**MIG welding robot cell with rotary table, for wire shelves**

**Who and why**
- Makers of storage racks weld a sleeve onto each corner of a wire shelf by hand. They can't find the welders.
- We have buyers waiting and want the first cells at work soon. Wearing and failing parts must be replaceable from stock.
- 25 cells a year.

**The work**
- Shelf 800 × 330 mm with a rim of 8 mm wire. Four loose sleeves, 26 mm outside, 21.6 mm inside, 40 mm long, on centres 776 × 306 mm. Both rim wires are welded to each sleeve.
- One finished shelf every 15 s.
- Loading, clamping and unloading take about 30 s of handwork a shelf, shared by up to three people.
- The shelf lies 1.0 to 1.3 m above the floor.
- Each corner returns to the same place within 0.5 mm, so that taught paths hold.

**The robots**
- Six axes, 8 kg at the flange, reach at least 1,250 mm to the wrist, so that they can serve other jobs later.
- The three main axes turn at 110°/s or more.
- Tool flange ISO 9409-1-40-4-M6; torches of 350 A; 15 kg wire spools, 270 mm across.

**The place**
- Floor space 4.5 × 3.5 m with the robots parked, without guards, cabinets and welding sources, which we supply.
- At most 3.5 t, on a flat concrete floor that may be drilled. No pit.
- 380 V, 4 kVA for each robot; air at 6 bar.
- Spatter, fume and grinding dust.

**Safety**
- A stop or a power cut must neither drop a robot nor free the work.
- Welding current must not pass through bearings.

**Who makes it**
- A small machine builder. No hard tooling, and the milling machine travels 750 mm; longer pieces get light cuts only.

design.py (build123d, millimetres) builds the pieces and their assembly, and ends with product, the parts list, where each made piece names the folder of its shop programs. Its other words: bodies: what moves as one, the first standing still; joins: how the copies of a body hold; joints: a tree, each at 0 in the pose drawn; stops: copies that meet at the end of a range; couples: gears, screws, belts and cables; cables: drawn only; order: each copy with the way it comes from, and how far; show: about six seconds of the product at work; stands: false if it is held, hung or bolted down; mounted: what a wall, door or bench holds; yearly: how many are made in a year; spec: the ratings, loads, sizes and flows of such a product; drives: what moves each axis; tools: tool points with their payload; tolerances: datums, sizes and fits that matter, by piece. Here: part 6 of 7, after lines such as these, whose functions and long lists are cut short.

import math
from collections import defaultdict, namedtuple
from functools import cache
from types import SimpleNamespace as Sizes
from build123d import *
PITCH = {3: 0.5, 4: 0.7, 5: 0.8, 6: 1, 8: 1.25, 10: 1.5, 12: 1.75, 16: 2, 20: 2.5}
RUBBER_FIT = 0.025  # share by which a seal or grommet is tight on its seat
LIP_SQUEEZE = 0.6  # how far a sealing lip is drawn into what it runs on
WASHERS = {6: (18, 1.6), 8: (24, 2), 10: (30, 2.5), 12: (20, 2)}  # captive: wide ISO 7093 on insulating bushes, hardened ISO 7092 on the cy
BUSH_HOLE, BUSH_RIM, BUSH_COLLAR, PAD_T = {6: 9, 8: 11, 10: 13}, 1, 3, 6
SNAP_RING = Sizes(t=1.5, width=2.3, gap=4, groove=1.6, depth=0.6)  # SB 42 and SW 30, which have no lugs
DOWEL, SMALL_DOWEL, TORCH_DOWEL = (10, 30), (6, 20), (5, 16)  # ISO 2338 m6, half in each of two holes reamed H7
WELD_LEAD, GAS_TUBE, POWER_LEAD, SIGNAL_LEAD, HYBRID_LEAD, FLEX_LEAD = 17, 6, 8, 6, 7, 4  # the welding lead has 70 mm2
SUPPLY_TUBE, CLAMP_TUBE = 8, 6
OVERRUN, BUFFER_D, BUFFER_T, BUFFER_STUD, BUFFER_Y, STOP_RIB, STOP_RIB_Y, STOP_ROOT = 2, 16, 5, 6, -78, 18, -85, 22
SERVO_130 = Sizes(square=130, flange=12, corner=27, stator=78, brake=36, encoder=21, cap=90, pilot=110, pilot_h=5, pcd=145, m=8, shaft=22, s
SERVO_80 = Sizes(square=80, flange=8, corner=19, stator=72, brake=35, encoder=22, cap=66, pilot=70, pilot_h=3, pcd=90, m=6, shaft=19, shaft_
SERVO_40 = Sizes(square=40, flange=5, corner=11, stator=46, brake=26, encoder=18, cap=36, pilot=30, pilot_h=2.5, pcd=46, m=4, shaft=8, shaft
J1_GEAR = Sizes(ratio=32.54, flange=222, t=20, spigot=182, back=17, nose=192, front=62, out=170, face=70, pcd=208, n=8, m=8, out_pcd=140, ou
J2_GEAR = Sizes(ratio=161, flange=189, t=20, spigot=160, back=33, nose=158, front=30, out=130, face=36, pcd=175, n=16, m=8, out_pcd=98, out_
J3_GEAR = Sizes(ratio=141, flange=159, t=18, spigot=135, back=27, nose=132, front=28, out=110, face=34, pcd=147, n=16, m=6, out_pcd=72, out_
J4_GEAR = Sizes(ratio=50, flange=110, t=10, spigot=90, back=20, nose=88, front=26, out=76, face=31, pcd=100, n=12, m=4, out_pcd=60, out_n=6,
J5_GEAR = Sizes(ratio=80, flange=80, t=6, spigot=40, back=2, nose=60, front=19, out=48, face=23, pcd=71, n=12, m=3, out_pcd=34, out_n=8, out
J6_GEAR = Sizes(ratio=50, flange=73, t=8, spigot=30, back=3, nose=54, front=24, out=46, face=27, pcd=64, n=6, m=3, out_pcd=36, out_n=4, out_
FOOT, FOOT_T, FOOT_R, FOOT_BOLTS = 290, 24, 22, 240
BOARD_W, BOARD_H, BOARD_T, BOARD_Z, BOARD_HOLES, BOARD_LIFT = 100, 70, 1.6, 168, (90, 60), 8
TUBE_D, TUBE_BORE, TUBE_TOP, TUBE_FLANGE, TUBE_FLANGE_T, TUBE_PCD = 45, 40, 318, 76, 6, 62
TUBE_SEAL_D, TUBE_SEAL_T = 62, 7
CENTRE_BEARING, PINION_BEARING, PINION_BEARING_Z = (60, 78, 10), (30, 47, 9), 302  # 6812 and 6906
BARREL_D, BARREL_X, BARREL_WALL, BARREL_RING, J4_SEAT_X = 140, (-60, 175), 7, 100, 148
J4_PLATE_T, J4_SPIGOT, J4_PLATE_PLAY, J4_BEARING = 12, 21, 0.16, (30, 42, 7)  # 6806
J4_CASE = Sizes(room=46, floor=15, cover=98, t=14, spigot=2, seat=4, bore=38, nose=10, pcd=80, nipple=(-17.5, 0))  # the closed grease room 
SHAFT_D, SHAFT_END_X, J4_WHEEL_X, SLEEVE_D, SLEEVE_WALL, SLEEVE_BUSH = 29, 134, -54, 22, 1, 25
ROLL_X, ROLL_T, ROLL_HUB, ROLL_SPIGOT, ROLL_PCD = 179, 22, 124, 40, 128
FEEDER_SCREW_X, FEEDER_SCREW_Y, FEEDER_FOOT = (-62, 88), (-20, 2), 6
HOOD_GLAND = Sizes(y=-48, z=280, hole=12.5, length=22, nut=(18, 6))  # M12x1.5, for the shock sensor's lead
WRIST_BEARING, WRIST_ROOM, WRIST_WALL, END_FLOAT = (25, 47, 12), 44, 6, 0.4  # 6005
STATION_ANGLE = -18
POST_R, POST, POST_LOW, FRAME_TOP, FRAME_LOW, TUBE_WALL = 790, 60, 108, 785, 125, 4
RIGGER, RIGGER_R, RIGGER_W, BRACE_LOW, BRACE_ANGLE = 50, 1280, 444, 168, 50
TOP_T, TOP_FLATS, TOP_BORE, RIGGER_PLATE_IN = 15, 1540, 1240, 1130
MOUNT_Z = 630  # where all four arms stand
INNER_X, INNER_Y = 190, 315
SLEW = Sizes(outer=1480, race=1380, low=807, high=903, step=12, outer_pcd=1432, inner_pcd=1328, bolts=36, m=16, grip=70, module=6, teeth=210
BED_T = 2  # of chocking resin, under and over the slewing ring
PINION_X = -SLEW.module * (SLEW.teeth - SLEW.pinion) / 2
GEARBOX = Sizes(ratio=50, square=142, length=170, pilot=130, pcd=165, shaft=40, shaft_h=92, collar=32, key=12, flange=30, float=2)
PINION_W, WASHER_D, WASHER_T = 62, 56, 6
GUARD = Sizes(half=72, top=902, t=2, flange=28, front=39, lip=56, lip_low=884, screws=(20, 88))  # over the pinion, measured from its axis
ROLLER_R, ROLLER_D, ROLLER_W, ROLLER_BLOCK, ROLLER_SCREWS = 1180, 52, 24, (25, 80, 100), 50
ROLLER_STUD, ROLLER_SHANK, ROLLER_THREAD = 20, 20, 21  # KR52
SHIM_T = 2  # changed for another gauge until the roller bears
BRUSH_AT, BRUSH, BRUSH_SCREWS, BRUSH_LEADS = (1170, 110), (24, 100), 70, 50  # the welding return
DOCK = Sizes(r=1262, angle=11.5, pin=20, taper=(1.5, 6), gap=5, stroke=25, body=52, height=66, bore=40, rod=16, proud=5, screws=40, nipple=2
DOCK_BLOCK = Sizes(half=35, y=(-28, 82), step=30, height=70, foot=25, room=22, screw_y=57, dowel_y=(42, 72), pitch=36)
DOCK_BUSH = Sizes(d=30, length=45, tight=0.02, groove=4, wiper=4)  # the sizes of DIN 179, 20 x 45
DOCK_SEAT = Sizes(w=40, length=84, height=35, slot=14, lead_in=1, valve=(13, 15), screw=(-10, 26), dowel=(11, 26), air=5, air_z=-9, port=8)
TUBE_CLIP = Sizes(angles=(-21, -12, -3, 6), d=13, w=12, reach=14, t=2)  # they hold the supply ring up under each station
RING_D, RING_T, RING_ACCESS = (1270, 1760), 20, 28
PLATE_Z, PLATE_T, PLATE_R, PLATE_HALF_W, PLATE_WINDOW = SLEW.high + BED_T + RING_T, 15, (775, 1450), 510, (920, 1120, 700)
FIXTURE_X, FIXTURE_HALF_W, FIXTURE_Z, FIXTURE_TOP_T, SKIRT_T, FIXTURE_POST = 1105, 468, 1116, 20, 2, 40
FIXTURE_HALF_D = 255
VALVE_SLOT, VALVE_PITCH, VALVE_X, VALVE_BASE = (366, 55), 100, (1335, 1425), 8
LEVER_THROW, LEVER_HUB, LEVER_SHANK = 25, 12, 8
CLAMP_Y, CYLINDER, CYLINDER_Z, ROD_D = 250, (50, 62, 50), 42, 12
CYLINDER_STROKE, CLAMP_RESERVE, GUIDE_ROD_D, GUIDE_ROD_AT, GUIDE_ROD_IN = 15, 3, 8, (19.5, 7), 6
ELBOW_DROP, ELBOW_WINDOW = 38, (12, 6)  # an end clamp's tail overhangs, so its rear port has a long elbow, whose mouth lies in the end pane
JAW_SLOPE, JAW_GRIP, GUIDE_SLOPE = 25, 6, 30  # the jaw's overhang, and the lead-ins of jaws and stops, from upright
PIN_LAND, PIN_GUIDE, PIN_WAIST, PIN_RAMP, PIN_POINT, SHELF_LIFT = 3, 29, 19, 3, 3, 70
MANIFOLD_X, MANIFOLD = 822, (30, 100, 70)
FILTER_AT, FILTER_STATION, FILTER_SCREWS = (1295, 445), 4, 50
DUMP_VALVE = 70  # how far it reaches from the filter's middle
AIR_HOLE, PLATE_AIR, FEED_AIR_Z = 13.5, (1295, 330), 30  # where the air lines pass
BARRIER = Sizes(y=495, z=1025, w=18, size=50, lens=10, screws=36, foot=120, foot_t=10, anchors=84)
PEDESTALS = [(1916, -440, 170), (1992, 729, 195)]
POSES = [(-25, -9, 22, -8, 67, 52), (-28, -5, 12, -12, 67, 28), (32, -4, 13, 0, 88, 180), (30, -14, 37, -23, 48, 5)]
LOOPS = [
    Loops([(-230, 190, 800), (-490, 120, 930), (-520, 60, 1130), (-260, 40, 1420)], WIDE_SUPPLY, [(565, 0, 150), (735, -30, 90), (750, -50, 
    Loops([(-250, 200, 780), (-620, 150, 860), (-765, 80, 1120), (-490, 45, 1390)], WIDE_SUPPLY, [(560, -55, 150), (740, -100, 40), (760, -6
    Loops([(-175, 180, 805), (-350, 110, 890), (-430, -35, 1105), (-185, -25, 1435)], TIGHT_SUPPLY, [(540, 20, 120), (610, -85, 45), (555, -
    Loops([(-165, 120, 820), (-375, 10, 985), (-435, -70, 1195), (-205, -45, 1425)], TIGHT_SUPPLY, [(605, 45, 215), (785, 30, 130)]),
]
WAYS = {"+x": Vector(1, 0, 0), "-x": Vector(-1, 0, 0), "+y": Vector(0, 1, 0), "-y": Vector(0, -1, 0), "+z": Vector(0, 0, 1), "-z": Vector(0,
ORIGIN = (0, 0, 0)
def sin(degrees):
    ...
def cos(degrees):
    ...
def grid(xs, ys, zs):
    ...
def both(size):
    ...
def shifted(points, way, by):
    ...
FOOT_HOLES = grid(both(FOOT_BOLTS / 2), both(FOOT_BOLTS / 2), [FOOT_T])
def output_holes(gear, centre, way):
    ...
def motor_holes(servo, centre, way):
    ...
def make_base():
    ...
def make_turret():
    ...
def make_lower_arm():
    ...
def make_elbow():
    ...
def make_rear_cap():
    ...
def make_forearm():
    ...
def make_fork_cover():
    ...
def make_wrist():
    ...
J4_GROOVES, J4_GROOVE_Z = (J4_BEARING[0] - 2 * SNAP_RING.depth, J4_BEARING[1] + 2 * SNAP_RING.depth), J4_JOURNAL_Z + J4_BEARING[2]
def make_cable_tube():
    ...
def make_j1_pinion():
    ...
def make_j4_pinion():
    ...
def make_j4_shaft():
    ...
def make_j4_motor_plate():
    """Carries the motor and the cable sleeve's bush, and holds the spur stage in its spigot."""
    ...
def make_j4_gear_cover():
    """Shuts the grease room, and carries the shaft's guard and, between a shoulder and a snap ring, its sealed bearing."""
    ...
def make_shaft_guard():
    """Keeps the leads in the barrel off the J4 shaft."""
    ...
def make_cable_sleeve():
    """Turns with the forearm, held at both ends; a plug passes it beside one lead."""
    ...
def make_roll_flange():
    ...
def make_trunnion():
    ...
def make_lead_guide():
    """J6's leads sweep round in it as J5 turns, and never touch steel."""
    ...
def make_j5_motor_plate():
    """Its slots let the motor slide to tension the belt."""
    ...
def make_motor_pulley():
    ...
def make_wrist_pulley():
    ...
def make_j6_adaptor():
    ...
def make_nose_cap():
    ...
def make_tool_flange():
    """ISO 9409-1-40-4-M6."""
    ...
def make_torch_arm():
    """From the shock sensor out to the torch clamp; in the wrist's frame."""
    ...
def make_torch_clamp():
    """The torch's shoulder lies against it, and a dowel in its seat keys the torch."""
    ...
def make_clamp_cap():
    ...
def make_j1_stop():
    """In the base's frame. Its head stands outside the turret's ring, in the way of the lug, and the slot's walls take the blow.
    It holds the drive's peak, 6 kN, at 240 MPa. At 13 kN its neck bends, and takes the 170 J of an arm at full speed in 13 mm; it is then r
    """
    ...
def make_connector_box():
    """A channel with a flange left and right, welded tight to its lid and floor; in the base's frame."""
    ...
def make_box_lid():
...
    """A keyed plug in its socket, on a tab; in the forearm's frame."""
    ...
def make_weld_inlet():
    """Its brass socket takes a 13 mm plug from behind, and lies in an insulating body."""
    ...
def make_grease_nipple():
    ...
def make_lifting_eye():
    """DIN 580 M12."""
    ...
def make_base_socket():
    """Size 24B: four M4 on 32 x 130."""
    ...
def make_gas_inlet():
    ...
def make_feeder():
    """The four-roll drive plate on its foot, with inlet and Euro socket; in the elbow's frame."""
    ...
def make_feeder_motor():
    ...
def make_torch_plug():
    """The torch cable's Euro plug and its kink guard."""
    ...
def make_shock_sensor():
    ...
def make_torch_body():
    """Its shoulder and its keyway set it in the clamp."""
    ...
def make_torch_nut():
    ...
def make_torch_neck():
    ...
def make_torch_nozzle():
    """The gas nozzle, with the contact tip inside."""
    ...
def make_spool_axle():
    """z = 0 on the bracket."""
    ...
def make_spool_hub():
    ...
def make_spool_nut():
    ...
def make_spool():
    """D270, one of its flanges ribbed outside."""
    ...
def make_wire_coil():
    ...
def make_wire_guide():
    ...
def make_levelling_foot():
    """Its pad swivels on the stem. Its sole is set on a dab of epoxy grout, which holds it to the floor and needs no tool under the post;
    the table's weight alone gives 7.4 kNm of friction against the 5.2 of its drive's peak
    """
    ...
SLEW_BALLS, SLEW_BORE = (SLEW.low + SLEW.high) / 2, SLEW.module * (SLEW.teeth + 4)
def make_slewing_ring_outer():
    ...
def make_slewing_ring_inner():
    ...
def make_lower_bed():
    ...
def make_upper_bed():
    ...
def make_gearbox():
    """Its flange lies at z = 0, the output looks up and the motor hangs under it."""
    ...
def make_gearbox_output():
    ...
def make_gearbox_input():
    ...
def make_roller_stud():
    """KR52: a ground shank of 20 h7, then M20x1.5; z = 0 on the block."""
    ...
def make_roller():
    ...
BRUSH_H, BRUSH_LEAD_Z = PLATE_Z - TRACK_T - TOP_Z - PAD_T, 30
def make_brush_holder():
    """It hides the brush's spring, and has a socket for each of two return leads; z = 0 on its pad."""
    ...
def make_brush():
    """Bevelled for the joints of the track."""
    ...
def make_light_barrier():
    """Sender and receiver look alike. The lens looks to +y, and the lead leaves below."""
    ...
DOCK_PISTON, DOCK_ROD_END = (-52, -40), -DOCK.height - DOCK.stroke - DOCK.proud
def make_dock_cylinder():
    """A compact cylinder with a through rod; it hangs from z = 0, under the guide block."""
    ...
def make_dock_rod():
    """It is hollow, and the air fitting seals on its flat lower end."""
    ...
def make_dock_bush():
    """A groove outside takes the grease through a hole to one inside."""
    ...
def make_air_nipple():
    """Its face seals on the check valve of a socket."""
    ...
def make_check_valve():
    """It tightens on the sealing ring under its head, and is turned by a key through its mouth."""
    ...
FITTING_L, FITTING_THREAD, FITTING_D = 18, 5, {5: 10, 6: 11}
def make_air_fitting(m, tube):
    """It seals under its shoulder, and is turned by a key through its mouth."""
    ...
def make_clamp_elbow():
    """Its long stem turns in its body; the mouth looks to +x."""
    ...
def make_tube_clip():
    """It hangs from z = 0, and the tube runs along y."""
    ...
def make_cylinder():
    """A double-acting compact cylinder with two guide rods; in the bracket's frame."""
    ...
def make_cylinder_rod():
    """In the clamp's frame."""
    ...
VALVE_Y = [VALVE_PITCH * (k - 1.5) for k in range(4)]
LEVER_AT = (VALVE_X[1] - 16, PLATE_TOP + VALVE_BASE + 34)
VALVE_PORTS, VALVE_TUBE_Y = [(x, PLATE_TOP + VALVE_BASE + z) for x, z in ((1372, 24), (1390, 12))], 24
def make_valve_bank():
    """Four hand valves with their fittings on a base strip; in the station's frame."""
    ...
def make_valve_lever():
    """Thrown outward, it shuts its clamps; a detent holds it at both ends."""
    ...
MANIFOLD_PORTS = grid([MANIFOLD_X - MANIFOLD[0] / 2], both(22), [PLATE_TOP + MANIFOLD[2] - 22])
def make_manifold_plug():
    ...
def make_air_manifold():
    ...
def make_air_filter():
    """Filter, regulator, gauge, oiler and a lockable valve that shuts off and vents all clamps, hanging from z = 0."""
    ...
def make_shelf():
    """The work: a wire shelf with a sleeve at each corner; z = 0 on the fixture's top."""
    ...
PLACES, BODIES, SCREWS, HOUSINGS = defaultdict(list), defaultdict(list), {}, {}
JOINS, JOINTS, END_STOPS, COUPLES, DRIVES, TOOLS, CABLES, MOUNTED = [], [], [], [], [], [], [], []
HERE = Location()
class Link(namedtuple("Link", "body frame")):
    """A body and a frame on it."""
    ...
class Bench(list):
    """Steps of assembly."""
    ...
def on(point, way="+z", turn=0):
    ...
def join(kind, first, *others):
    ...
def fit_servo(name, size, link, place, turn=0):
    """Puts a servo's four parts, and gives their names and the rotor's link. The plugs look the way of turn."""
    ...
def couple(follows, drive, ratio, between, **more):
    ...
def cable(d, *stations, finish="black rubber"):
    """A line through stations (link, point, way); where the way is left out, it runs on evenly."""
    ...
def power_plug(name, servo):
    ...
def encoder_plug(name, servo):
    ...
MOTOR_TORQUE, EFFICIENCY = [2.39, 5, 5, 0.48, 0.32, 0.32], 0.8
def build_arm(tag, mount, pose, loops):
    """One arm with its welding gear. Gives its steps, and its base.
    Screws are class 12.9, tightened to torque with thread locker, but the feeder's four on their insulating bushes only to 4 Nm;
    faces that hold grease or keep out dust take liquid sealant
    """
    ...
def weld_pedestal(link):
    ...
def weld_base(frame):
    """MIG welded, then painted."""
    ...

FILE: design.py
def build_fixture(station, number):
    """Dowels carry the position from the station plate through two posts to the top."""
    steps, middle = Bench(), station.at(Pos(X=FIXTURE_X))
    top, socket = middle.at(Pos(Z=FIXTURE_Z)), station.at(DOCK_SOCKET)
    plate = steps.fit(station.put("Station plate"))
    steps.dowels(middle, SMALL_DOWEL, shifted(POST_DOWELS, "+z", PLATE_TOP), "+z", plate)
    posts = steps.fit([middle.put("Fixture post", Pos(sx * POST_AT[0], sy * POST_AT[1], PLATE_TOP) * Rot(Z=90 * k)) for k, (sx, sy) in enumerate(((1, 1), (-1, 1), (-1, -1), (1, -1)))], station, "+z", 20)
    steps.screws(station, 8, 30, POST_HOLES, "-z")
    for point, post in zip(POST_DOWELS, (posts[2], posts[0])):
        steps.dowels(top, SMALL_DOWEL, shifted([point], "-z", FIXTURE_TOP_T), "+z", post)
    parts = Bench()
    steps.dowels(socket, SMALL_DOWEL, SEAT_DOWELS, "-z", plate)
    parts.fit(socket.put("Dock socket"))
    parts.fit(socket.put("Check valve", on((0, 0, SEAT_ROOF), "-z")), socket, "-z", 30)
    for side, way in ((1, "+y"), (-1, "-y")):
        parts.fit(socket.put("Air fitting", on((0, side * DOCK_SEAT.length / 2, DOCK_SEAT.air_z), way)), socket, way, 10)
    steps.group(f"socket {number}", parts, station, "-z", 20)
    steps.screws(socket, 8, 25, shifted(SEAT_HOLES, "+z", PLATE_T), "+z")
    steps.fit([station.put("Tube clip", place) for place in TUBE_CLIPS], station, "-z", 20)
    steps.screws(station, 6, 14, shifted(spots(TUBE_CLIPS, [CLIP_HOLE]), "-z", TUBE_CLIP.t), "-z")
    steps.fit(station.put("Air manifold"), station, "+z", 20)
    steps.fit([station.put("Manifold plug", on(p, "-x")) for p in MANIFOLD_PORTS], station, "-x", 15)
    steps.screws(station, 6, 80, shifted(MANIFOLD_HOLES, "+z", MANIFOLD[2]), "+z")
    levers = [station.at(Pos(LEVER_AT[0], y, LEVER_AT[1]), f"lever {number}.{k + 1}") for k, y in enumerate(VALVE_Y)]
    bank, *handles = steps.fit([station.put("Valve bank")] + [lever.put("Valve lever") for lever in levers], station, "+z", 20)
    for lever, handle in zip(levers, handles):
        lever.at(HERE, station.body).joint(lever.body, lever, ORIGIN, "+y", range=[0, LEVER_THROW], holds_by=[bank, handle])
    steps.screws(station, 6, 20, shifted(VALVE_HOLES, "+z", VALVE_BASE), "+z")
    jig = Bench()
    jig.fit(top.put("Fixture top"))
    jig.fit([top.put("Corner pin", Pos(p)) for p in PINS] + [top.put("Rest pin", Pos(p)) for p in RESTS], top, "+z", 25)
    jig.fit([top.put("Corner stop", place) for place in STOPS], top, "+z", 20)
    work = top.at(HERE, f"shelf {number}")  # it lies on the pins, and is lifted off them when the jaws are open
    jig.fit(work.put("Shelf"), top, "+z", SHELF_LIFT)
    top.joint(work.body, work, ORIGIN, "+z", "slide", range=[0, SHELF_LIFT], loose=True)
    for k, (place, seat_at, reserve) in enumerate(zip(CLAMPS, BRACKETS, RESERVES)):
        clamp, name, parts = top.at(seat_at), f"clamp {number}.{k + 1}", Bench()
        slide = top.at(place * Pos(X=reserve - CYLINDER_STROKE), name)
        parts.fit(clamp.put("Clamp bracket"))
        cylinder = parts.fit([clamp.put("Cylinder"), slide.put("Cylinder rod")], clamp, "-x", 70)
        parts.screws(clamp, 5, 12, shifted(CYLINDER_HOLES, "+x", 4.5), "+x")
        parts.fit(slide.put("Clamp jaw"), clamp, "+x", 20)
        parts.screws(slide, 6, 16, [(JAW_BACK + JAW_GRIP, 0, CYLINDER_Z)], "+x", travel=35)
        jig.group(name, parts, clamp, "-x", 20)
        clamp.joint(name, slide, (CYLINDER_FACE, 0, CYLINDER_Z), "+x", "slide", range=[0, CYLINDER_STROKE])
        force = 400 if reserve else 480
        DRIVES.append({"joint": name, "by": cylinder, "rated": force, "peak": force, "speed": 100})
        # a tube to each port; where two clamps share a valve, their tubes part at a Y that isn't drawn
        for port, side in ((ROD_PORT, -1), (CAP_PORT, 1)):
            (x, z), y = VALVE_PORTS[0], VALVE_Y[CLAMP_VALVES[k]] + side * VALVE_TUBE_Y
            leaving = (station, (x, y, z + 5), (-1, 0, 1)), (station, (VALVE_X[0] - 10, y, z + 20), "-x"), (station, (FIXTURE_X + 130, y * 0.8, z + 20 + 4 * side))
            mouth, way = (port + (FITTING_L, 0, -ELBOW_DROP), "-x") if port is CAP_PORT and k >= len(SIDE_BRACKETS) else (port - (0, 0, FITTING_L), "+z")
            cable(CLAMP_TUBE, *leaving, (clamp, mouth - WAYS[way] * 40, way), (clamp, mouth, way), finish="#d8dce0 plastic")
    jig.screws(top, 6, 30, shifted(spots(BRACKETS, BRACKET_HOLES) + spots(STOPS, STOP_HOLES), "-z", FIXTURE_TOP_T), "-z")
    jig.fit([top.put("Clamp fitting", on(p, "-z")) for p in STRAIGHT_PORTS], top, "-z", 40)
    steps.group(f"jig {number}", jig, station, "+z", 30)
    steps.screws(top, 8, 25, grid(both(POST_AT[0]), both(POST_AT[1]), [11 - FIXTURE_TOP_T]), "+z")
    for piece, side, way in (("Outer panel", 1, "+x"), ("Inner panel", -1, "-x")):
        panel = middle.put(piece, on((side * TOP_HALF[0] - SKIRT_T * (side < 0), 0, 0), "+x"))
        steps.append({"put": [panel], "path": [station.way(WAYS[way] * 8), station.way((0, 0, 270))]})
        steps.screws(middle, 4, 8, [(side * FIXTURE_HALF_D, y, z) for y, z in LONG_SKIRT_HOLES], way, "Button screw")
    for side, way in ((1, "+y"), (-1, "-y")):
        steps.fit(middle.put("End panel", on((0, side * TOP_HALF[1] + SKIRT_T * (side > 0), 0), "-y")), station, way, 30)
        steps.screws(middle, 4, 8, [(x, side * FIXTURE_HALF_W, z) for x, z in END_SKIRT_HOLES], way, "Button screw")
    for clamp in map(top.at, END_BRACKETS):
        steps.append({"put": [clamp.put("Clamp elbow", on(CAP_PORT, "-z"))], "path": [clamp.way((0, 0, -ELBOW_WINDOW[1])), clamp.way((-30, 0, 0))]})
    # air: one ring, drawn taut through its clips, joins the sockets and leads to the filter, a second runs from block to block and on to the valves
    following, mouth = station.at(Rot(Z=60)), DOCK_SEAT.length / 2 + FITTING_L
    ring = lambda a: (station, polar(DOCK.r, a, PLATE_Z - TUBE_CLIP.d / 2), (-sin(a), cos(a), 0))
    cable(SUPPLY_TUBE, (socket, (0, mouth, DOCK_SEAT.air_z), "+y"), ring(35), *[ring(60 + a) for a in TUBE_CLIP.angles], (following.at(DOCK_SOCKET), (0, -mouth, DOCK_SEAT.air_z), "+y"))
    block_at = lambda y: (MANIFOLD_X, y, PLATE_TOP + FEED_AIR_Z)
    cable(SUPPLY_TUBE, (station, block_at(MANIFOLD[1] / 2), "+y"), (station, polar(MANIFOLD_X - 65, 20, PLATE_TOP)), (station, polar(MANIFOLD_X - 65, 40, PLATE_TOP)), (following, block_at(-MANIFOLD[1] / 2), "+y"))
    cable(SUPPLY_TUBE, (station, (MANIFOLD_X + MANIFOLD[0] / 2, 0, PLATE_TOP + FEED_AIR_Z), "+x"), (station, (FIXTURE_X, 0, PLATE_TOP + FEED_AIR_Z), "+x"), (station, (VALVE_X[0], 0, PLATE_TOP + VALVE_BASE), "+x"))
    if number == FILTER_STATION + 1:
        (x, y), port = PLATE_AIR, lambda y: (FILTER_AT[0], FILTER_AT[1] + y, PLATE_Z - 56)
        cable(10, (station, port(46), "+y"), (station, polar(DOCK.r + 105, 25, PLATE_Z - 100)), (station, polar(DOCK.r + 50, 30, PLATE_Z - 35)), ring(35))
        cable(SUPPLY_TUBE, (station, port(-DUMP_VALVE), "-y"), (station, (x, y, PLATE_Z - 10), "+z"), (station, (x, y, PLATE_TOP + 5), "+z"), (station, (x + 5, y - 70, PLATE_TOP + 55), "-y"), (station, (VALVE_X[0] + 12, VALVE_Y[-1] + 13, PLATE_TOP + 24), "-y"))
    return steps

def build_cell():
    cell, frame = Bench(), Link("frame", Rot(Z=STATION_ANGLE))
    table = frame.at(HERE, "table")
    cell.append({"group": "base", "steps": weld_base(frame)})
    cell.fit("@base")

    # the table's bearing, levelled on jacks in wet resin and tightened when that has set
    cell.append({"put": [frame.put("Lower bed")], "in_place": "poured"})
    races = cell.fit([frame.put("Slewing ring"), table.put("Slewing ring gear")], frame, "+z", 110)
    cell.screws(frame, SLEW.m, 90, shifted(SLEW_OUTER_HOLES, "+z", SLEW.grip), "+z")

    # its drive comes up from below into mesh, and is pushed to the backlash before its screws are tightened
    drive, place = Bench(), Pos(PINION_X, 0, FRAME_TOP)
    spindle, out_of_the_well = frame.at(place * Rot(Z=180), "table pinion"), [frame.way(move) for move in ((0, 0, -120), (250, 0, 0), (0, 0, 600))]
    servo, rotor = fit_servo("table", "Servo 1500", frame, place * Pos(Z=-GEARBOX.length))
    unit = drive.fit([frame.put("Gearbox", place), spindle.put("Gearbox output"), frame.at(place, rotor.body).put("Gearbox input")])
    pinion = drive.fit(spindle.put("Table pinion", Pos(Z=GEARBOX.collar)), frame, "+z", 70)
    drive.fit(spindle.put("Pinion washer", Pos(Z=GEARBOX.collar + PINION_W)), frame, "+z", 10)
    drive.screws(spindle, 12, 30, [(0, 0, GEARBOX.collar + PINION_W + WASHER_T)], "+z")
    cell.append({"group": "table drive", "steps": drive})
    cell.append({"put": ["@table drive"], "path": out_of_the_well})
    cell.screws(frame, 10, 45, shifted(GEARBOX_HOLES, "-z", GEARBOX.flange), "-z")
    cell.append({"put": servo, "path": out_of_the_well})
    cell.screws(frame, 8, 25, motor_holes(SERVO_130, (PINION_X, 0, FRAME_TOP - GEARBOX.length - SERVO_130.flange), "-z"), "-z")
    cell.fit(frame.put("Pinion guard"), frame, "+z", 120)
    cell.screws(frame, 5, 10, shifted(GUARD_HOLES, "+z", GUARD.t), "+z")
    frame.joint("table", table, (0, 0, SLEW_BALLS), "+z")  # endless: no line runs from the frame to the ring
    frame.joint(spindle.body, spindle, (PINION_X, 0, FRAME_TOP), "+z")
    couple(spindle.body, "table", SLEW.teeth / SLEW.pinion, [pinion, races[1]])
    couple(rotor.body, spindle.body, GEARBOX.ratio, [unit[2], unit[1]], unit=True)
    torque = MOTOR_TORQUE[1] * GEARBOX.ratio * SLEW.teeth / SLEW.pinion * 0.9
    DRIVES.append({"joint": "table", "by": [servo[0], servo[3]], "rated": round(torque, -2), "peak": round(2 * torque, -2), "speed": 30, "brake": True})
    for d, plug, y in ((10, power_plug, 30), (6, encoder_plug, -30)):
        end = plug("table", SERVO_130)
        cable(d, (frame, (PINION_X + 160 + y, POST_R + 100, d / 2), "-y"), (frame, (PINION_X + 160 + y, 200, d / 2), "-y"), (frame, (PINION_X + 190 + y, 0, 300)), (end[0], Vector(end[1]) + (60, 0, -20)), end)
    cell.fit(frame.put("Earth lug", Pos(FRAME_EARTH)), frame, "+z", 10)
    cell.screws(frame, 5, 10, shifted([FRAME_EARTH], "+z", 1), "+z")
    lug = FRAME_EARTH + (20, 0, 3.5)
    cable(5, (frame, lug, "+x"), (frame, lug + (45, 0, -60), "-z"), (frame, (lug.X + 45, 100, 300)), (frame, (lug.X + 70, 220, 2.5), "+y"), (frame, (lug.X + 70, POST_R + 100, 2.5), "+y"), finish="#7fa820 plastic")
    cell.append({"put": [table.put("Upper bed")], "in_place": "poured"})
    # no dowel ties the ring plate to the bearing: it is turned past a dial gauge that touches its station dowels, and centred before the resin sets
    ring = cell.fit(table.put("Ring plate"), frame, "+z", 20)
    cell.dowels(table, DOWEL, spots(STATIONS, PLATE_DOWELS), "+z", ring)
    cell.screws(table, SLEW.m, 45, shifted(SLEW_INNER_HOLES, "+z", BED_T + RING_T), "+z")
    dock, guide = frame.at(Rot(Z=90) * DOCK_AT * Pos(Z=PAD_T)), Bench()
    housing = guide.fit(dock.put("Dock block"))
    join("press", housing, guide.fit(dock.put("Dock bush", Pos(Z=DOCK_BUSH_Z)), dock, "+z", 55), guide.fit(dock.put("Dock wiper", Pos(Z=DOCK_BUSH_Z + DOCK_BUSH.length)), dock, "+z", 10))
    guide.fit(dock.put("Grease nipple", on(DOCK_NIPPLE, "+x")), dock, "+x", 12)
    cell.fit(dock.put("Dock shim", Pos(Z=-PAD_T)), dock, "+z", 25)
    cell.group("dock guide", guide, dock, "+z", 20)
    cell.fit([dock.put("Block bush", Pos(p)) for p in shifted(DOCK_HOLES, "+z", DOCK_BLOCK.foot)], dock, "+z", 20)
    cell.screws(dock, 10, 50, shifted(DOCK_HOLES, "+z", DOCK_BLOCK.foot + BUSH_COLLAR), "+z", "Washer screw")

    # fixtures, and what ties and carries them; the table is turned to bring each screw of the track over free floor
    for k, place in enumerate(STATIONS):
        station = table.at(place)
        cell.group(f"fixture {k + 1}", build_fixture(station, k + 1), frame, "+z", 330)
        cell.screws(station, 16, 35, PLATE_BOLTS, "+z")
    for k in range(6):
        gap = table.at(Rot(Z=60 * k + 30))
        cell.fit(gap.put("Link plate"), gap, "+x", 320)
        cell.screws(gap, 10, 30, LINK_HOLES, "+z", aside=lambda p: [(0, -p.Y / 2, 0), (0, 0, 280)])
        cell.append({"put": [gap.put("Track")], "path": [gap.way((0, 0, -DOCK_SEAT.height - 1)), gap.way((500, 0, 0))]})
        cell.screws(gap, 8, 25, TRACK_HOLES, "-z", aside=lambda p: [(0.3 * p.X, 0.3 * p.Y, 0)])
    station = table.at(Rot(Z=60 * FILTER_STATION))
    cell.fit(station.put("Air filter", Pos(*FILTER_AT, PLATE_Z)), station, "-z", 20)
    cell.screws(station, 6, 14, shifted(FILTER_HOLES, "-z", 3), "-z")
    for k in range(4):
        side, support, name = frame.at(Rot(Z=90 * k)), Bench(), f"roller {k + 1}"
        stud = side.at(on((ROLLER_BLOCK_X, 0, ROLLER_Z), "-x"))
        roller = stud.at(HERE, name)
        support.fit(side.put("Roller block", Pos(ROLLER_BLOCK_X, 0, TOP_Z + PAD_T + SHIM_T)))
        support.fit([stud.put("Roller stud"), roller.put("Roller")], side, "-x", 40)
        support.fit(stud.put("Roller nut", Pos(Z=-ROLLER_BLOCK[0] - 10)), side, "+x", 25)
        cell.fit(side.put("Roller pad", Pos(ROLLER_BLOCK_X + ROLLER_BLOCK[0] / 2, 0, TOP_Z)), side, "+x", 300)
        cell.group(name, support, side, "+x", 300)
        cell.fit(side.put("Roller shim", Pos(ROLLER_BLOCK_X, 0, TOP_Z + PAD_T)), side, "+x", 300)
        cell.fit([side.put("Block bush", on(p, "-z")) for p in ROLLER_HOLES], side, "-z", 20)
        cell.screws(side, 10, 45, shifted(ROLLER_HOLES, "-z", BUSH_COLLAR), "-z", "Washer screw")
        stud.joint(name, roller, (0, 0, ROLLER_W / 2), "+z")

    # the dock, on the far outrigger: its pin locates each station and fills the table with air
    pin, lift = dock.at(HERE, "dock"), Bench()
    cylinder = lift.fit([dock.put("Dock cylinder"), pin.put("Dock rod")])
    lift.fit(pin.put("Dock pin"), dock, "+z", 20)
    lift.fit(pin.put("Air nipple", Pos(Z=DOCK_TIP)), dock, "+z", 15)
    lift.fit(pin.put("Air fitting", on((0, 0, DOCK_ROD_END), "-z")), dock, "-z", 10)
    cell.group("dock", lift, dock, "-z", 100)
    cell.screws(dock, 5, 80, shifted(DOCK_CYLINDER_HOLES, "-z", DOCK.height), "-z")
    dock.joint("dock", pin, ORIGIN, "+z", "slide", range=[0, DOCK_TRAVEL])
    DRIVES.append({"joint": "dock", "by": cylinder, "rated": 530, "peak": 630, "speed": 100})
    inward, floor = PANEL_FACE + 25 - DOCK.r, 8 - TOP_Z - PAD_T
    for d, start, y, z in ((SUPPLY_TUBE, (pin, (0, 0, DOCK_ROD_END - FITTING_L), "-z"), -85, -330), (16, (dock, (0, -DOCK.body / 2, -DOCK.height / 2), "-y"), -100, -140)):
        cable(d, start, (dock, (-50, y - 15, z)), (dock, (inward, y, -560), "-z"), (dock, (inward + 100, y, floor), "+x"), (dock, (inward + 300, y, floor), "+x"))

    # the welding current returns from the track through two brushes on the far outrigger. They, the rollers and the dock are all
    # insulated from the frame, so no way back to the sources leads through it, or through slewing ring, rollers, pin or pinion
    for place in BRUSHES:
        pad = frame.at(Rot(Z=90) * place)
        holder = pad.at(Pos(Z=PAD_T))
        cell.fit(pad.put("Brush pad"), pad, "+x", 320)
        cell.fit([holder.put("Brush holder"), holder.put("Brush")], holder, "+x", 320)
        cell.fit([pad.put("Brush bush", on(p, "-z")) for p in shifted(BRUSH_HOLES, "-z", TOP_T)], pad, "-z", 20)
        cell.screws(pad, 8, 40, shifted(BRUSH_HOLES, "-z", TOP_T + BUSH_COLLAR), "-z", "Washer screw")
        inward, floor = PANEL_FACE + 25 - BRUSH_AT[0], WELD_LEAD / 2 - TOP_Z
        for y in both(BRUSH_LEADS / 2):
            cable(WELD_LEAD, (holder, (-BRUSH[0] / 2 - 24, y, BRUSH_LEAD_Z), "-x"), (pad, (-130, y, -70), (-0.4, 0, -1)), (pad, (inward, y, -500), "-z"), (pad, (inward + 100, y, floor), "+x"), (pad, (inward + 300, y, floor), "+x"))

    # the light barrier: a sender and a receiver on posts beside the table, clear of its swing
    for k, side in enumerate(both(1)):
        stand, parts = frame.at(Rot(Z=-60) * Pos(LEVER_AT[0] + (BARRIER.w + RIGGER) / 2, side * BARRIER.y)), Bench()
        foot = parts.fit(stand.put("Barrier foot"))
        join("weld", foot, parts.fit(stand.put("Barrier post", Pos(Z=BARRIER.foot_t) * Rot(Y=-90)), stand, "+z", 20))
        eye = stand.at(Pos(-(BARRIER.w + RIGGER) / 2, 0, BARRIER.z) * Rot(Z=90 + 90 * side))
        parts.fit(eye.put("Light barrier"), stand, "-x", 20)
        parts.screws(stand, 4, 25, [(-BARRIER.w - RIGGER / 2, 0, BARRIER.z + z) for z in both(BARRIER.screws / 2)], "-x")
        MOUNTED.append(foot)
        cell.group(f"barrier {k + 1}", parts, stand, "+z", 20)
        cable(4, (eye, (0, 0, -BARRIER.size / 2), "-z"), (eye, (0, 0, 250 - BARRIER.z), "-z"), (stand, (-150, 0, 2), "-x"), (stand, (-340, 0, 2), "-x"))

    # the arms; J1 is turned aside to tighten the two front screws of each base
    mounts = [frame.frame * Pos(INNER_X, y, MOUNT_Z) for y in both(INNER_Y)]
    for k, (x, y, heading) in enumerate(PEDESTALS):
        floor = Link("frame", Pos(x, y) * Rot(Z=heading))
        cell.group(f"pedestal {k + 1}", weld_pedestal(floor), floor, "+z", 20)
        mounts.append(floor.frame * Pos(Z=MOUNT_Z))
    for k, (mount, pose) in enumerate(zip(mounts, POSES)):
        steps, base = build_arm(f"arm {k + 1}", mount, pose, LOOPS[k])
        cell.group(f"arm {k + 1}", steps, base, "+z", 600 if k < 2 else 30)
        round_the_drum = lambda p: [(0, 0.4 * p.Y, 0), (-FOOT_BOLTS, 0, 0), (0, -0.4 * p.Y, 0)] * (p.X > 0)
        cell.screws(base, 16, 45, FOOT_HOLES[::-1], "+z", aside=round_the_drum)
    return cell


BODIES["frame"] = []
ORDER = build_cell()


def copies(piece, shape):
    return [Part(shape.wrapped.Moved(place.wrapped)) for place in PLACES[piece]]


if __name__ == "__main__":
    assembly = Compound(children=[
        *copies("Post", make_post()),  # Post
        *copies("Low rail", make_low_rail()),  # Low rail
        *copies("Top rail", make_top_rail()),  # Top rail
        *copies("Foot plate", make_foot_plate()),  # Foot plate
        *copies("Deck beam", make_deck_beam()),  # Deck beam
        *copies("Beam end", make_beam_end()),  # Beam end
        *copies("Top plate", make_top_plate()),  # Top plate
        *copies("Base panel", make_base_panel()),  # Base panel
        *copies("Outrigger arm", make_outrigger_arm()),  # Outrigger arm
        *copies("Outrigger bar", make_outrigger_bar()),  # Outrigger bar
        *copies("Brace", make_brace()),  # Brace
        *copies("Outrigger plate", make_outrigger_plate()),  # Outrigger plate
        *copies("Levelling foot", make_levelling_foot()),  # Levelling foot
        *copies("Lock nut", make_nut(20, 30, 10)),  # Lock nut
        *copies("Servo 1500", make_servo(SERVO_130)),  # Servo 1500
        *copies("Servo 1500 brake", make_servo_brake(SERVO_130)),  # Servo 1500 brake
        *copies("Servo 1500 encoder", make_servo_encoder(SERVO_130)),  # Servo 1500 encoder
        *copies("Servo 1500 rotor", make_servo_rotor(SERVO_130)),  # Servo 1500 rotor
        *copies("Gearbox", make_gearbox()),  # Gearbox
        *copies("Gearbox output", make_gearbox_output()),  # Gearbox output
        *copies("Gearbox input", make_gearbox_input()),  # Gearbox input
        *copies("Table pinion", make_table_pinion()),  # Table pinion
        *copies("Pinion washer", make_pinion_washer()),  # Pinion washer
        *copies("Slewing ring", make_slewing_ring_outer()),  # Slewing ring
        *copies("Slewing ring gear", make_slewing_ring_inner()),  # Slewing ring gear
        *copies("Lower bed", make_lower_bed()),  # Lower bed
        *copies("Upper bed", make_upper_bed()),  # Upper bed
        *copies("Pinion guard", make_pinion_guard()),  # Pinion guard
        *copies("Earth lug", make_earth_lug()),  # Earth lug
        *copies("Ring plate", make_ring_plate()),  # Ring plate
        *copies("Station plate", make_station_plate()),  # Station plate
        *copies("Fixture post", make_fixture_post()),  # Fixture post
        *copies("Dock socket", make_dock_socket()),  # Dock socket
        *copies("Check valve", make_check_valve()),  # Check valve
        *copies("Air fitting", make_air_fitting(6, SUPPLY_TUBE)),  # Air fitting
        *copies("Tube clip", make_tube_clip()),  # Tube clip
        *copies("Air manifold", make_air_manifold()),  # Air manifold
        *copies("Manifold plug", make_manifold_plug()),  # Manifold plug
        *copies("Valve bank", make_valve_bank()),  # Valve bank
        *copies("Valve lever", make_valve_lever()),  # Valve lever
        *copies("Fixture top", make_fixture_top()),  # Fixture top
        *copies("Corner pin", make_corner_pin()),  # Corner pin
        *copies("Rest pin", make_rest_pin()),  # Rest pin
        *copies("Corner stop", make_corner_stop()),  # Corner stop
        *copies("Shelf", make_shelf()),  # Shelf
        *copies("Clamp bracket", make_clamp_bracket()),  # Clamp bracket
        *copies("Cylinder", make_cylinder()),  # Cylinder
        *copies("Cylinder rod", make_cylinder_rod()),  # Cylinder rod
        *copies("Clamp jaw", make_clamp_jaw()),  # Clamp jaw
        *copies("Clamp fitting", make_air_fitting(5, CLAMP_TUBE)),  # Clamp fitting
        *copies("Clamp elbow", make_clamp_elbow()),  # Clamp elbow
        *copies("Outer panel", make_outer_panel()),  # Outer panel
        *copies("Inner panel", make_inner_panel()),  # Inner panel
        *copies("End panel", make_end_panel()),  # End panel
        *copies("Link plate", make_link_plate()),  # Link plate
        *copies("Track", make_track()),  # Track
        *copies("Air filter", make_air_filter()),  # Air filter
        *copies("Roller block", make_roller_block()),  # Roller block
        *copies("Roller stud", make_roller_stud()),  # Roller stud
        *copies("Roller", make_roller()),  # Roller
        *copies("Roller nut", make_nut(20, 30, 10)),  # Roller nut
        *copies("Roller shim", make_roller_shim()),  # Roller shim
        *copies("Roller pad", make_roller_pad()),  # Roller pad
        *copies("Block bush", make_collar_bush(10, TOP_T)),  # Block bush
        *copies("Dock cylinder", make_dock_cylinder()),  # Dock cylinder
        *copies("Dock rod", make_dock_rod()),  # Dock rod
        *copies("Dock shim", make_dock_shim()),  # Dock shim
        *copies("Dock block", make_dock_block()),  # Dock block
        *copies("Dock bush", make_dock_bush()),  # Dock bush
        *copies("Dock wiper", make_ring(DOCK_BUSH.d + 0.3, DOCK.pin - LIP_SQUEEZE, 0, DOCK_BUSH.wiper)),  # Dock wiper
        *copies("Ceramic dowel", make_ceramic_dowel()),  # Ceramic dowel
        *copies("Dock pin", make_dock_pin()),  # Dock pin
        *copies("Air nipple", make_air_nipple()),  # Air nipple
        *copies("Brush pad", make_brush_pad()),  # Brush pad
        *copies("Brush bush", make_collar_bush(8, TOP_T)),  # Brush bush
        *copies("Brush holder", make_brush_holder()),  # Brush holder
        *copies("Brush", make_brush()),  # Brush
        *copies("Pedestal foot", make_pedestal_foot()),  # Pedestal foot
        *copies("Column", make_column()),  # Column
        *copies("Pedestal top", make_pedestal_top()),  # Pedestal top
        *copies("Pedestal rib", make_pedestal_rib()),  # Pedestal rib
        *copies("Barrier foot", make_barrier_foot()),  # Barrier foot
        *copies("Barrier post", make_barrier_post()),  # Barrier post
        *copies("Light barrier", make_light_barrier()),  # Light barrier
        *copies("Base", make_base()),  # Base
        *copies("Cable tube", make_cable_tube()),  # Cable tube
        *copies("Connector box", make_connector_box()),  # Connector box
        *copies("Box lid", make_box_lid()),  # Box lid
        *copies("Box floor", make_box_floor()),  # Box floor
        *copies("Box gasket", make_box_gasket()),  # Box gasket
        *copies("Standoff", make_ring(4.2, 3, 0, BOARD_LIFT)),  # Standoff
        *copies("Battery board", make_battery_board()),  # Battery board
        *copies("Base socket", make_base_socket()),  # Base socket
        *copies("Socket nut", make_nut(4, 7, 3.2)),  # Socket nut
        *copies("Gas inlet", make_gas_inlet()),  # Gas inlet
        *copies("Gas inlet nut", make_nut(12, 17, 4)),  # Gas inlet nut
        *copies("Weld inlet", make_weld_inlet()),  # Weld inlet
        *copies("Weld inlet nut", make_nut(24, 32, 8)),  # Weld inlet nut
        *copies("Turret", make_turret()),  # Turret
        *copies("J1 stop", make_j1_stop()),  # J1 stop
        *copies("Buffer", make_buffer()),  # Buffer
        *copies("Centre bearing", make_bearing(CENTRE_BEARING, 1)),  # Centre bearing
        *copies("Centre bearing inner", make_bearing(CENTRE_BEARING, -1)),  # Centre bearing inner
        *copies("Tube seal", make_ring(TUBE_SEAL_D + 0.3, TUBE_D - LIP_SQUEEZE, 0, TUBE_SEAL_T)),  # Tube seal
        *copies("J1 reducer", make_reducer_case(J1_GEAR)),  # J1 reducer
        *copies("J1 reducer output", make_reducer_output(J1_GEAR)),  # J1 reducer output
        *copies("J1 reducer input", make_reducer_input(J1_GEAR)),  # J1 reducer input
        *copies("Servo 750", make_servo(SERVO_80)),  # Servo 750
        *copies("Servo 750 brake", make_servo_brake(SERVO_80)),  # Servo 750 brake
        *copies("Servo 750 encoder", make_servo_encoder(SERVO_80)),  # Servo 750 encoder
        *copies("Servo 750 rotor", make_servo_rotor(SERVO_80)),  # Servo 750 rotor
        *copies("J1 pinion", make_j1_pinion()),  # J1 pinion
        *copies("Pinion bearing", make_bearing(PINION_BEARING, 1)),  # Pinion bearing
        *copies("Pinion bearing inner", make_bearing(PINION_BEARING, -1)),  # Pinion bearing inner
        *copies("J2 reducer", make_reducer_case(J2_GEAR)),  # J2 reducer
        *copies("J2 reducer output", make_reducer_output(J2_GEAR)),  # J2 reducer output
        *copies("J2 reducer input", make_reducer_input(J2_GEAR)),  # J2 reducer input
        *copies("Lower arm", make_lower_arm()),  # Lower arm
        *copies("Hub plug", make_hub_plug()),  # Hub plug
        *copies("Vent screw", make_vent_screw()),  # Vent screw
        *copies("Hose gland", make_hose_gland()),  # Hose gland
        *copies("Grease nipple", make_grease_nipple()),  # Grease nipple
        *copies("Lifting eye", make_lifting_eye()),  # Lifting eye
        *copies("Elbow", make_elbow()),  # Elbow
        *copies("J3 reducer", make_reducer_case(J3_GEAR)),  # J3 reducer
        *copies("J3 reducer output", make_reducer_output(J3_GEAR)),  # J3 reducer output
        *copies("J3 reducer input", make_reducer_input(J3_GEAR)),  # J3 reducer input
        *copies("J4 reducer", make_reducer_case(J4_GEAR)),  # J4 reducer
        *copies("J4 reducer output", make_reducer_output(J4_GEAR)),  # J4 reducer output
        *copies("J4 reducer input", make_reducer_input(J4_GEAR)),  # J4 reducer input
        *copies("J4 shaft", make_j4_shaft()),  # J4 shaft
        *copies("J4 motor plate", make_j4_motor_plate()),  # J4 motor plate
        *copies("J4 gear cover", make_j4_gear_cover()),  # J4 gear cover
        *copies("Shaft guard", make_shaft_guard()),  # Shaft guard
        *copies("Sleeve bush", make_ring(SLEEVE_BUSH + 0.03, SLEEVE_D + 0.1, 0, J4_CASE.floor)),  # Sleeve bush
        *copies("J4 bearing", make_bearing(J4_BEARING, 1)),  # J4 bearing
        *copies("J4 bearing inner", make_bearing(J4_BEARING, -1)),  # J4 bearing inner
        *copies("Bore snap ring", make_snap_ring(J4_GROOVES[1])),  # Bore snap ring
        *copies("Shaft snap ring", make_snap_ring(J4_GROOVES[0] + 2 * SNAP_RING.width)),  # Shaft snap ring
        *copies("Servo 150", make_servo(SERVO_40)),  # Servo 150
        *copies("Servo 150 brake", make_servo_brake(SERVO_40)),  # Servo 150 brake
        *copies("Servo 150 encoder", make_servo_encoder(SERVO_40)),  # Servo 150 encoder
        *copies("Servo 150 rotor", make_servo_rotor(SERVO_40)),  # Servo 150 rotor
        *copies("J4 pinion", make_j4_pinion()),  # J4 pinion
        *copies("Roll flange", make_roll_flange()),  # Roll flange
        *copies("Cable sleeve", make_cable_sleeve()),  # Cable sleeve
        *copies("Roll seal", make_ring(BARREL_D, ROLL_HUB * (1 - RUBBER_FIT), BARREL_X[1] - LIP_SQUEEZE - ROLL_X, 0)),  # Roll seal
        *copies("Lead grommet", make_lead_grommet()),  # Lead grommet
        *copies("Rear cap", make_rear_cap()),  # Rear cap
        *copies("Forearm", make_forearm()),  # Forearm
        *copies("Wrist", make_wrist()),  # Wrist
        *copies("J5 reducer", make_reducer_case(J5_GEAR)),  # J5 reducer
        *copies("J5 reducer output", make_reducer_output(J5_GEAR)),  # J5 reducer output
        *copies("J5 reducer input", make_reducer_input(J5_GEAR)),  # J5 reducer input
        *copies("Wrist bearing", make_bearing(WRIST_BEARING, 1)),  # Wrist bearing
        *copies("Wrist bearing inner", make_bearing(WRIST_BEARING, -1)),  # Wrist bearing inner
        *copies("Trunnion", make_trunnion()),  # Trunnion
        *copies("Lead guide", make_lead_guide()),  # Lead guide
        *copies("J5 motor plate", make_j5_motor_plate()),  # J5 motor plate
        *copies("Servo 100", make_servo(SERVO_40)),  # Servo 100
        *copies("Servo 100 brake", make_servo_brake(SERVO_40)),  # Servo 100 brake
        *copies("Servo 100 encoder", make_servo_encoder(SERVO_40)),  # Servo 100 encoder
        *copies("Servo 100 rotor", make_servo_rotor(SERVO_40)),  # Servo 100 rotor
        *copies("Motor pulley", make_motor_pulley()),  # Motor pulley
        *copies("Wrist pulley", make_wrist_pulley()),  # Wrist pulley
        *copies("Belt", make_belt()),  # Belt
        *copies("J6 adaptor", make_j6_adaptor()),  # J6 adaptor
        *copies("J6 reducer", make_reducer_case(J6_GEAR)),  # J6 reducer
        *copies("J6 reducer output", make_reducer_output(J6_GEAR)),  # J6 reducer output
        *copies("J6 reducer input", make_reducer_input(J6_GEAR)),  # J6 reducer input
        *copies("Nose cap", make_nose_cap()),  # Nose cap
        *copies("Tool flange", make_tool_flange()),  # Tool flange
        *copies("Fork cover", make_fork_cover()),  # Fork cover

        *copies("Lead coupling", make_lead_coupling()),  # Lead coupling
        *copies("Feeder tray", make_feeder_tray()),  # Feeder tray
        *copies("Insulator", make_insulator()),  # Insulator
        *copies("Feeder", make_feeder()),  # Feeder
        *copies("Feeder motor", make_feeder_motor()),  # Feeder motor
        *copies("Feeder bush", make_collar_bush(6, FEEDER_FOOT)),  # Feeder bush
        *copies("Feeder hood", make_feeder_hood()),  # Feeder hood
        *copies("Lead gland", make_lead_gland()),  # Lead gland
        *copies("Gland nut", make_nut(12, *HOOD_GLAND.nut)),  # Gland nut
        *copies("Torch plug", make_torch_plug()),  # Torch plug
        *copies("Spool bracket", make_spool_bracket()),  # Spool bracket
        *copies("Wire guide", make_wire_guide()),  # Wire guide
        *copies("Spool axle", make_spool_axle()),  # Spool axle
        *copies("Spool hub", make_spool_hub()),  # Spool hub
        *copies("Spool", make_spool()),  # Spool
        *copies("Wire coil", make_wire_coil()),  # Wire coil
        *copies("Spool nut", make_spool_nut()),  # Spool nut
        *copies("Shock sensor", make_shock_sensor()),  # Shock sensor
        *copies("Torch arm", make_torch_arm()),  # Torch arm
        *copies("Torch clamp", make_torch_clamp()),  # Torch clamp
        *copies("Torch body", make_torch_body()),  # Torch body
        *copies("Torch nut", make_torch_nut()),  # Torch nut
        *copies("Torch neck", make_torch_neck()),  # Torch neck
        *copies("Torch nozzle", make_torch_nozzle()),  # Torch nozzle
        *copies("Clamp cap", make_clamp_cap()),  # Clamp cap
        *copies("Button screw M4x8", make_button_screw(4, 8)),  # Button screw M4x8
        *copies("Button screw M4x12", make_button_screw(4, 12)),  # Button screw M4x12
        *copies("Screw M3x6", make_screw(3, 6)),  # Screw M3x6
        *copies("Screw M3x10", make_screw(3, 10)),  # Screw M3x10
        *copies("Screw M3x12", make_screw(3, 12)),  # Screw M3x12
        *copies("Screw M3x35", make_screw(3, 35)),  # Screw M3x35
        *copies("Screw M4x8", make_screw(4, 8)),  # Screw M4x8
        *copies("Screw M4x10", make_screw(4, 10)),  # Screw M4x10
        *copies("Screw M4x12", make_screw(4, 12)),  # Screw M4x12
        *copies("Screw M4x14", make_screw(4, 14)),  # Screw M4x14
        *copies("Screw M4x16", make_screw(4, 16)),  # Screw M4x16
        *copies("Screw M4x20", make_screw(4, 20)),  # Screw M4x20
        *copies("Screw M4x25", make_screw(4, 25)),  # Screw M4x25
        *copies("Screw M5x10", make_screw(5, 10)),  # Screw M5x10
        *copies("Screw M5x12", make_screw(5, 12)),  # Screw M5x12
        *copies("Screw M5x16", make_screw(5, 16)),  # Screw M5x16
        *copies("Screw M5x25", make_screw(5, 25)),  # Screw M5x25
        *copies("Screw M5x35", make_screw(5, 35)),  # Screw M5x35
        *copies("Screw M5x80", make_screw(5, 80)),  # Screw M5x80
        *copies("Screw M6x14", make_screw(6, 14)),  # Screw M6x14
        *copies("Screw M6x16", make_screw(6, 16)),  # Screw M6x16
        *copies("Screw M6x20", make_screw(6, 20)),  # Screw M6x20
        *copies("Screw M6x25", make_screw(6, 25)),  # Screw M6x25
        *copies("Screw M6x30", make_screw(6, 30)),  # Screw M6x30
        *copies("Screw M6x35", make_screw(6, 35)),  # Screw M6x35
        *copies("Screw M6x80", make_screw(6, 80)),  # Screw M6x80
        *copies("Screw M6x100", make_screw(6, 100)),  # Screw M6x100
        *copies("Screw M8x20", make_screw(8, 20)),  # Screw M8x20
        *copies("Screw M8x25", make_screw(8, 25)),  # Screw M8x25
        *copies("Screw M8x30", make_screw(8, 30)),  # Screw M8x30
        *copies("Screw M8x35", make_screw(8, 35)),  # Screw M8x35
        *copies("Screw M10x30", make_screw(10, 30)),  # Screw M10x30
        *copies("Screw M10x40", make_screw(10, 40)),  # Screw M10x40
        *copies("Screw M10x45", make_screw(10, 45)),  # Screw M10x45
        *copies("Screw M12x30", make_screw(12, 30)),  # Screw M12x30
        *copies("Washer screw M6x35", make_washer_screw(6, 35)),  # Washer screw M6x35
        *copies("Washer screw M8x40", make_washer_screw(8, 40)),  # Washer screw M8x40
        *copies("Washer screw M10x45", make_washer_screw(10, 45)),  # Washer screw M10x45
        *copies("Washer screw M10x50", make_washer_screw(10, 50)),  # Washer screw M10x50
        *copies("Washer screw M12x40", make_washer_screw(12, 40)),  # Washer screw M12x40
        *copies("Screw M16x35", make_screw(16, 35)),  # Screw M16x35
        *copies("Screw M16x45", make_screw(16, 45)),  # Screw M16x45
        *copies("Screw M16x90", make_screw(16, 90)),  # Screw M16x90
        *copies("Set screw M4x6", make_ring(4, 0, -6, 0)),  # Set screw M4x6
        *copies("Set screw M4x10", make_ring(4, 0, -10, 0)),  # Set screw M4x10
        *copies("Dowel 5x16", make_dowel(*TORCH_DOWEL)),  # Dowel 5x16
        *copies("Dowel 6x20", make_dowel(*SMALL_DOWEL)),  # Dowel 6x20
        *copies("Dowel 10x30", make_dowel(*DOWEL)),  # Dowel 10x30
    ])

ORANGE, BLACK, WHITE, YELLOW, LAMINATE = "#cf6238 paint", "#18181a paint", "#e4e4e0 paint", "#f5c518 paint", "#d9a066 plastic"
STEEL, ALUMINIUM, IRON, A356 = "mild steel S235", "aluminium 6061-T6", "ductile iron", "aluminium A356"
MADE = {
    (IRON, BLACK): ["Base"],
    (IRON, ORANGE): ["Turret", "Lower arm"],
    (A356, ORANGE): ["Elbow", "Rear cap", "Forearm", "Fork cover", "Wrist"],
    (ALUMINIUM, ORANGE): ["J4 motor plate", "Roll flange", "J6 adaptor", "Nose cap", "Feeder tray"],
    (ALUMINIUM, "#1c1c1e anodised aluminium"): ["Torch arm", "Torch clamp", "Clamp cap", "Clamp bracket"],
    (ALUMINIUM, "aluminium"): ["J4 gear cover", "Shaft guard", "Motor pulley", "Wrist pulley", "Fixture top", "Fixture post"],
    ("steel C45", "blackened steel"): ["Cable tube", "Trunnion", "Tool flange", "Dock block", "Dock socket"],
    ("structural steel S355", "blackened steel"): ["J1 stop"],
    ("alloy steel 42CrMo4", "blackened steel"): ["J1 pinion", "J4 pinion", "J4 shaft", "Table pinion"],
    ("alloy steel 42CrMo4", "steel"): ["Dock pin"],
    (STEEL, "blackened steel"): ["J5 motor plate", "Pinion washer", "Roller block", "Roller shim", "Clamp jaw", "Corner stop"],
    (STEEL, BLACK): ["Connector box", "Box lid", "Box floor", "Spool bracket", "Pinion guard", "Top plate", "Outrigger plate", "Ring plate", "Station plate", "Link plate", "Track"],
    (STEEL, WHITE): ["Post", "Top rail", "Low rail", "Outrigger arm", "Outrigger bar", "Brace", "Deck beam", "Beam end", "Foot plate", "Base panel", "Column", "Pedestal foot", "Pedestal top", "Pedestal rib", "Barrier foot", "Barrier post"],
    ("steel DC01", YELLOW): ["Outer panel", "Inner panel", "End panel"],
    ("stainless steel 304", "stainless steel"): ["Feeder hood", "Cable sleeve"],
    ("phenolic laminate", LAMINATE): ["Insulator", "Brush pad"],
    ("phenolic laminate", "black plastic"): ["Roller pad", "Dock shim"],
    ("rubber EPDM", "black rubber"): ["Box gasket"],
    ("brass C360", "brass"): ["Corner pin", "Rest pin"],
    ("FR4", "green"): ["Battery board"],
    ("acetal (POM)", "white plastic"): ["Lead guide"],
}
PIECES = {name: {"folder": name.lower().replace(" ", "_"), "material": material, "finish": finish} for (material, finish), names in MADE.items() for name in names}
PIECES.update({name: {"bought": standard, "finish": "blackened steel"} for name, standard in SCREWS.items()})


def threads(points, way, d, length, male=False, pitch=None):
    """Threads that run in from the points, whose faces look the given way."""
    return [{"male": male, "d": d, "pitch": pitch or PITCH[d], "from": list(Vector(p)), "to": list(Vector(p) - WAYS[way] * length)} for p in points]


def buy(name, *parts):
    """A unit and its parts: (piece, material, finish, grams, threads)."""
    for piece, material, finish, grams, *cut in parts:
        PIECES[piece] = {"bought": name, "material": material, "finish": finish, "grams": grams, **({"threads": cut[0]} if cut else {})}


for watts, servo, torque, grams in ((1500, SERVO_130, 5, (4300, 1700, 900, 250)), (750, SERVO_80, 2.39, (1800, 700, 450, 150)), (150, SERVO_40, 0.48, (460, 100, 80, 50)), (100, SERVO_40, 0.32, (360, 95, 80, 50))):
    size = f"Servo {watts}"
    buy(f"AC servo motor {watts} W {torque} Nm 3000 rpm (5000 top), flange {servo.square}, with shaft seal, 24 V brake and 17-bit absolute encoder",
        (size, "aluminium", "#202022 paint", grams[0]),
        (size + " rotor", "steel", "steel", grams[1], threads([(0, 0, servo.shaft_h)] * bool(servo.end_m), "+z", servo.end_m or 3, 3 * servo.end_m)),
        (size + " brake", "steel", "blackened steel", grams[2]),
        (size + " encoder", "aluminium", "#2a2a2c paint", grams[3]))
for axis, unit, name, grams in (
    ("J1", J1_GEAR, "hollow cycloidal reducer RV-50C 32.54:1 with centre gear", (5600, 7600, 1400)),
    ("J2", J2_GEAR, "cycloidal reducer RV-100N 161:1 with input gear", (4500, 6600, 380)),
    ("J3", J3_GEAR, "cycloidal reducer RV-42N 141:1 with input gear", (2800, 3150, 390)),
    ("J4", J4_GEAR, "hollow strain wave reducer size 25, 50:1", (850, 1000, 220)),
    ("J5", J5_GEAR, "strain wave reducer size 17, 80:1 with input shaft", (260, 310, 20)),
    ("J6", J6_GEAR, "strain wave reducer size 14, 50:1", (220, 280, 23)),
):
    buy(name,
        (axis + " reducer", "steel", ORANGE if unit is J6_GEAR else "steel", grams[0]),
        (axis + " reducer output", "steel", "steel", grams[1], threads(output_holes(unit, (0, 0, unit.face), "+z"), "+z", unit.out_m, unit.out_depth)),
        (axis + " reducer input", "steel", "blackened steel", grams[2]))
buy("planetary gearbox size 142, 50:1",
    ("Gearbox", "steel", "dark grey paint", 11000, threads(motor_holes(SERVO_130, (0, 0, -GEARBOX.length), "-z"), "-z", 8, 18)),
    ("Gearbox output", "steel", "steel", 5000, threads([(0, 0, GEARBOX.shaft_h)], "+z", 12, 28)),
    ("Gearbox input", "steel", "steel", 1000))
buy("four-point ball slewing ring 1480 x 96, 36 bolts M16 in each race, internal gear module 6, 210 teeth", ("Slewing ring", "steel", "blackened steel", 128000), ("Slewing ring gear", "steel", "blackened steel", 158000, threads(SLEW_INNER_HOLES, "+z", SLEW.m, 28)))
buy("epoxy chocking resin, under the slewing ring", ("Lower bed", "resin", "dark grey plastic", 700))
buy("epoxy chocking resin, over the slewing ring", ("Upper bed", "resin", "dark grey plastic", 600))
for piece, number, size, grams in (("Centre bearing", 6812, CENTRE_BEARING, 104), ("Pinion bearing", 6906, PINION_BEARING, 50), ("J4 bearing", 6806, J4_BEARING, 26), ("Wrist bearing", 6005, WRIST_BEARING, 80)):
    buy("sealed ball bearing {}-2RS, {} x {} x {}".format(number, *size), (piece, "steel", "steel", grams / 2), (piece + " inner", "steel", "steel", grams / 2))
buy("snap ring SB 42 for bores, a circlip without lugs", ("Bore snap ring", "spring steel", "blackened steel", 3.4))
buy("snap ring SW 30 for shafts, a circlip without lugs", ("Shaft snap ring", "spring steel", "blackened steel", 2.5))
buy("plain bearing bush 22 x 25 x 15", ("Sleeve bush", "acetal (POM)", "#d8c060 plastic", 2))
buy("socket screw M12x40 class 12.9 with captive hardened washer", ("Washer screw M12x40", "steel", "blackened steel", 54, threads([ORIGIN], "+z", 12, 40 - WASHERS[12][1], True)))
for m, length, grams in ((6, 35, 12), (8, 40, 27), (10, 45, 51), (10, 50, 54)):
    buy(f"socket screw M{m}x{length} with captive wide washer", (f"Washer screw M{m}x{length}", "steel", "blackened steel", grams, threads([ORIGIN], "+z", m, length - WASHERS[m][1], True)))
buy("polyurethane buffer 16 x 5 with stud M5", ("Buffer", "rubber", "#c8862c rubber", 3, threads([ORIGIN], "+z", 5, BUFFER_STUD, True)))
buy("cam roller KR52", ("Roller stud", "steel", "blackened steel", 220, threads([(0, 0, -ROLLER_SHANK)], "+z", ROLLER_STUD, ROLLER_THREAD, True, 1.5)), ("Roller", "steel", "blackened steel", 240))
buy("spring-loaded earth brush 700 A for welding tables", ("Brush holder", "brass", BLACK, 2700, threads(BRUSH_HOLES, "-z", 8, 20)), ("Brush", "copper", "copper", 900))
for piece, m, grams in (("Feeder bush", 6, 1.4), ("Brush bush", 8, 2.8), ("Block bush", 10, 4)):
    buy(f"one-piece insulating sleeve and washer for M{m}, laminate", (piece, "phenolic laminate", LAMINATE, grams))
buy("compact air cylinder 40 x 25 with hollow through rod and two adjustable switches, 6 bar", ("Dock cylinder", "aluminium", BLACK, 330),
    ("Dock rod", "steel", "steel", 200, threads([(0, 0, DOCK.proud)], "+z", 10, DOCK_STUD + 3) + threads([(0, 0, DOCK_ROD_END)], "-z", 6, DOCK_SEAT.port)))
buy("hardened and ground guide bush 20 x 30 x 45 with grease groove, 60 HRC", ("Dock bush", "steel", "steel", 130))
buy("rod wiper seal 20 x 30 x 4", ("Dock wiper", "rubber NBR", "black rubber", 4))
buy("insulating zirconia locating pin 10 x 26, shank s6 and head h6", ("Ceramic dowel", "ceramic", "#f0ece0 plastic", 12))
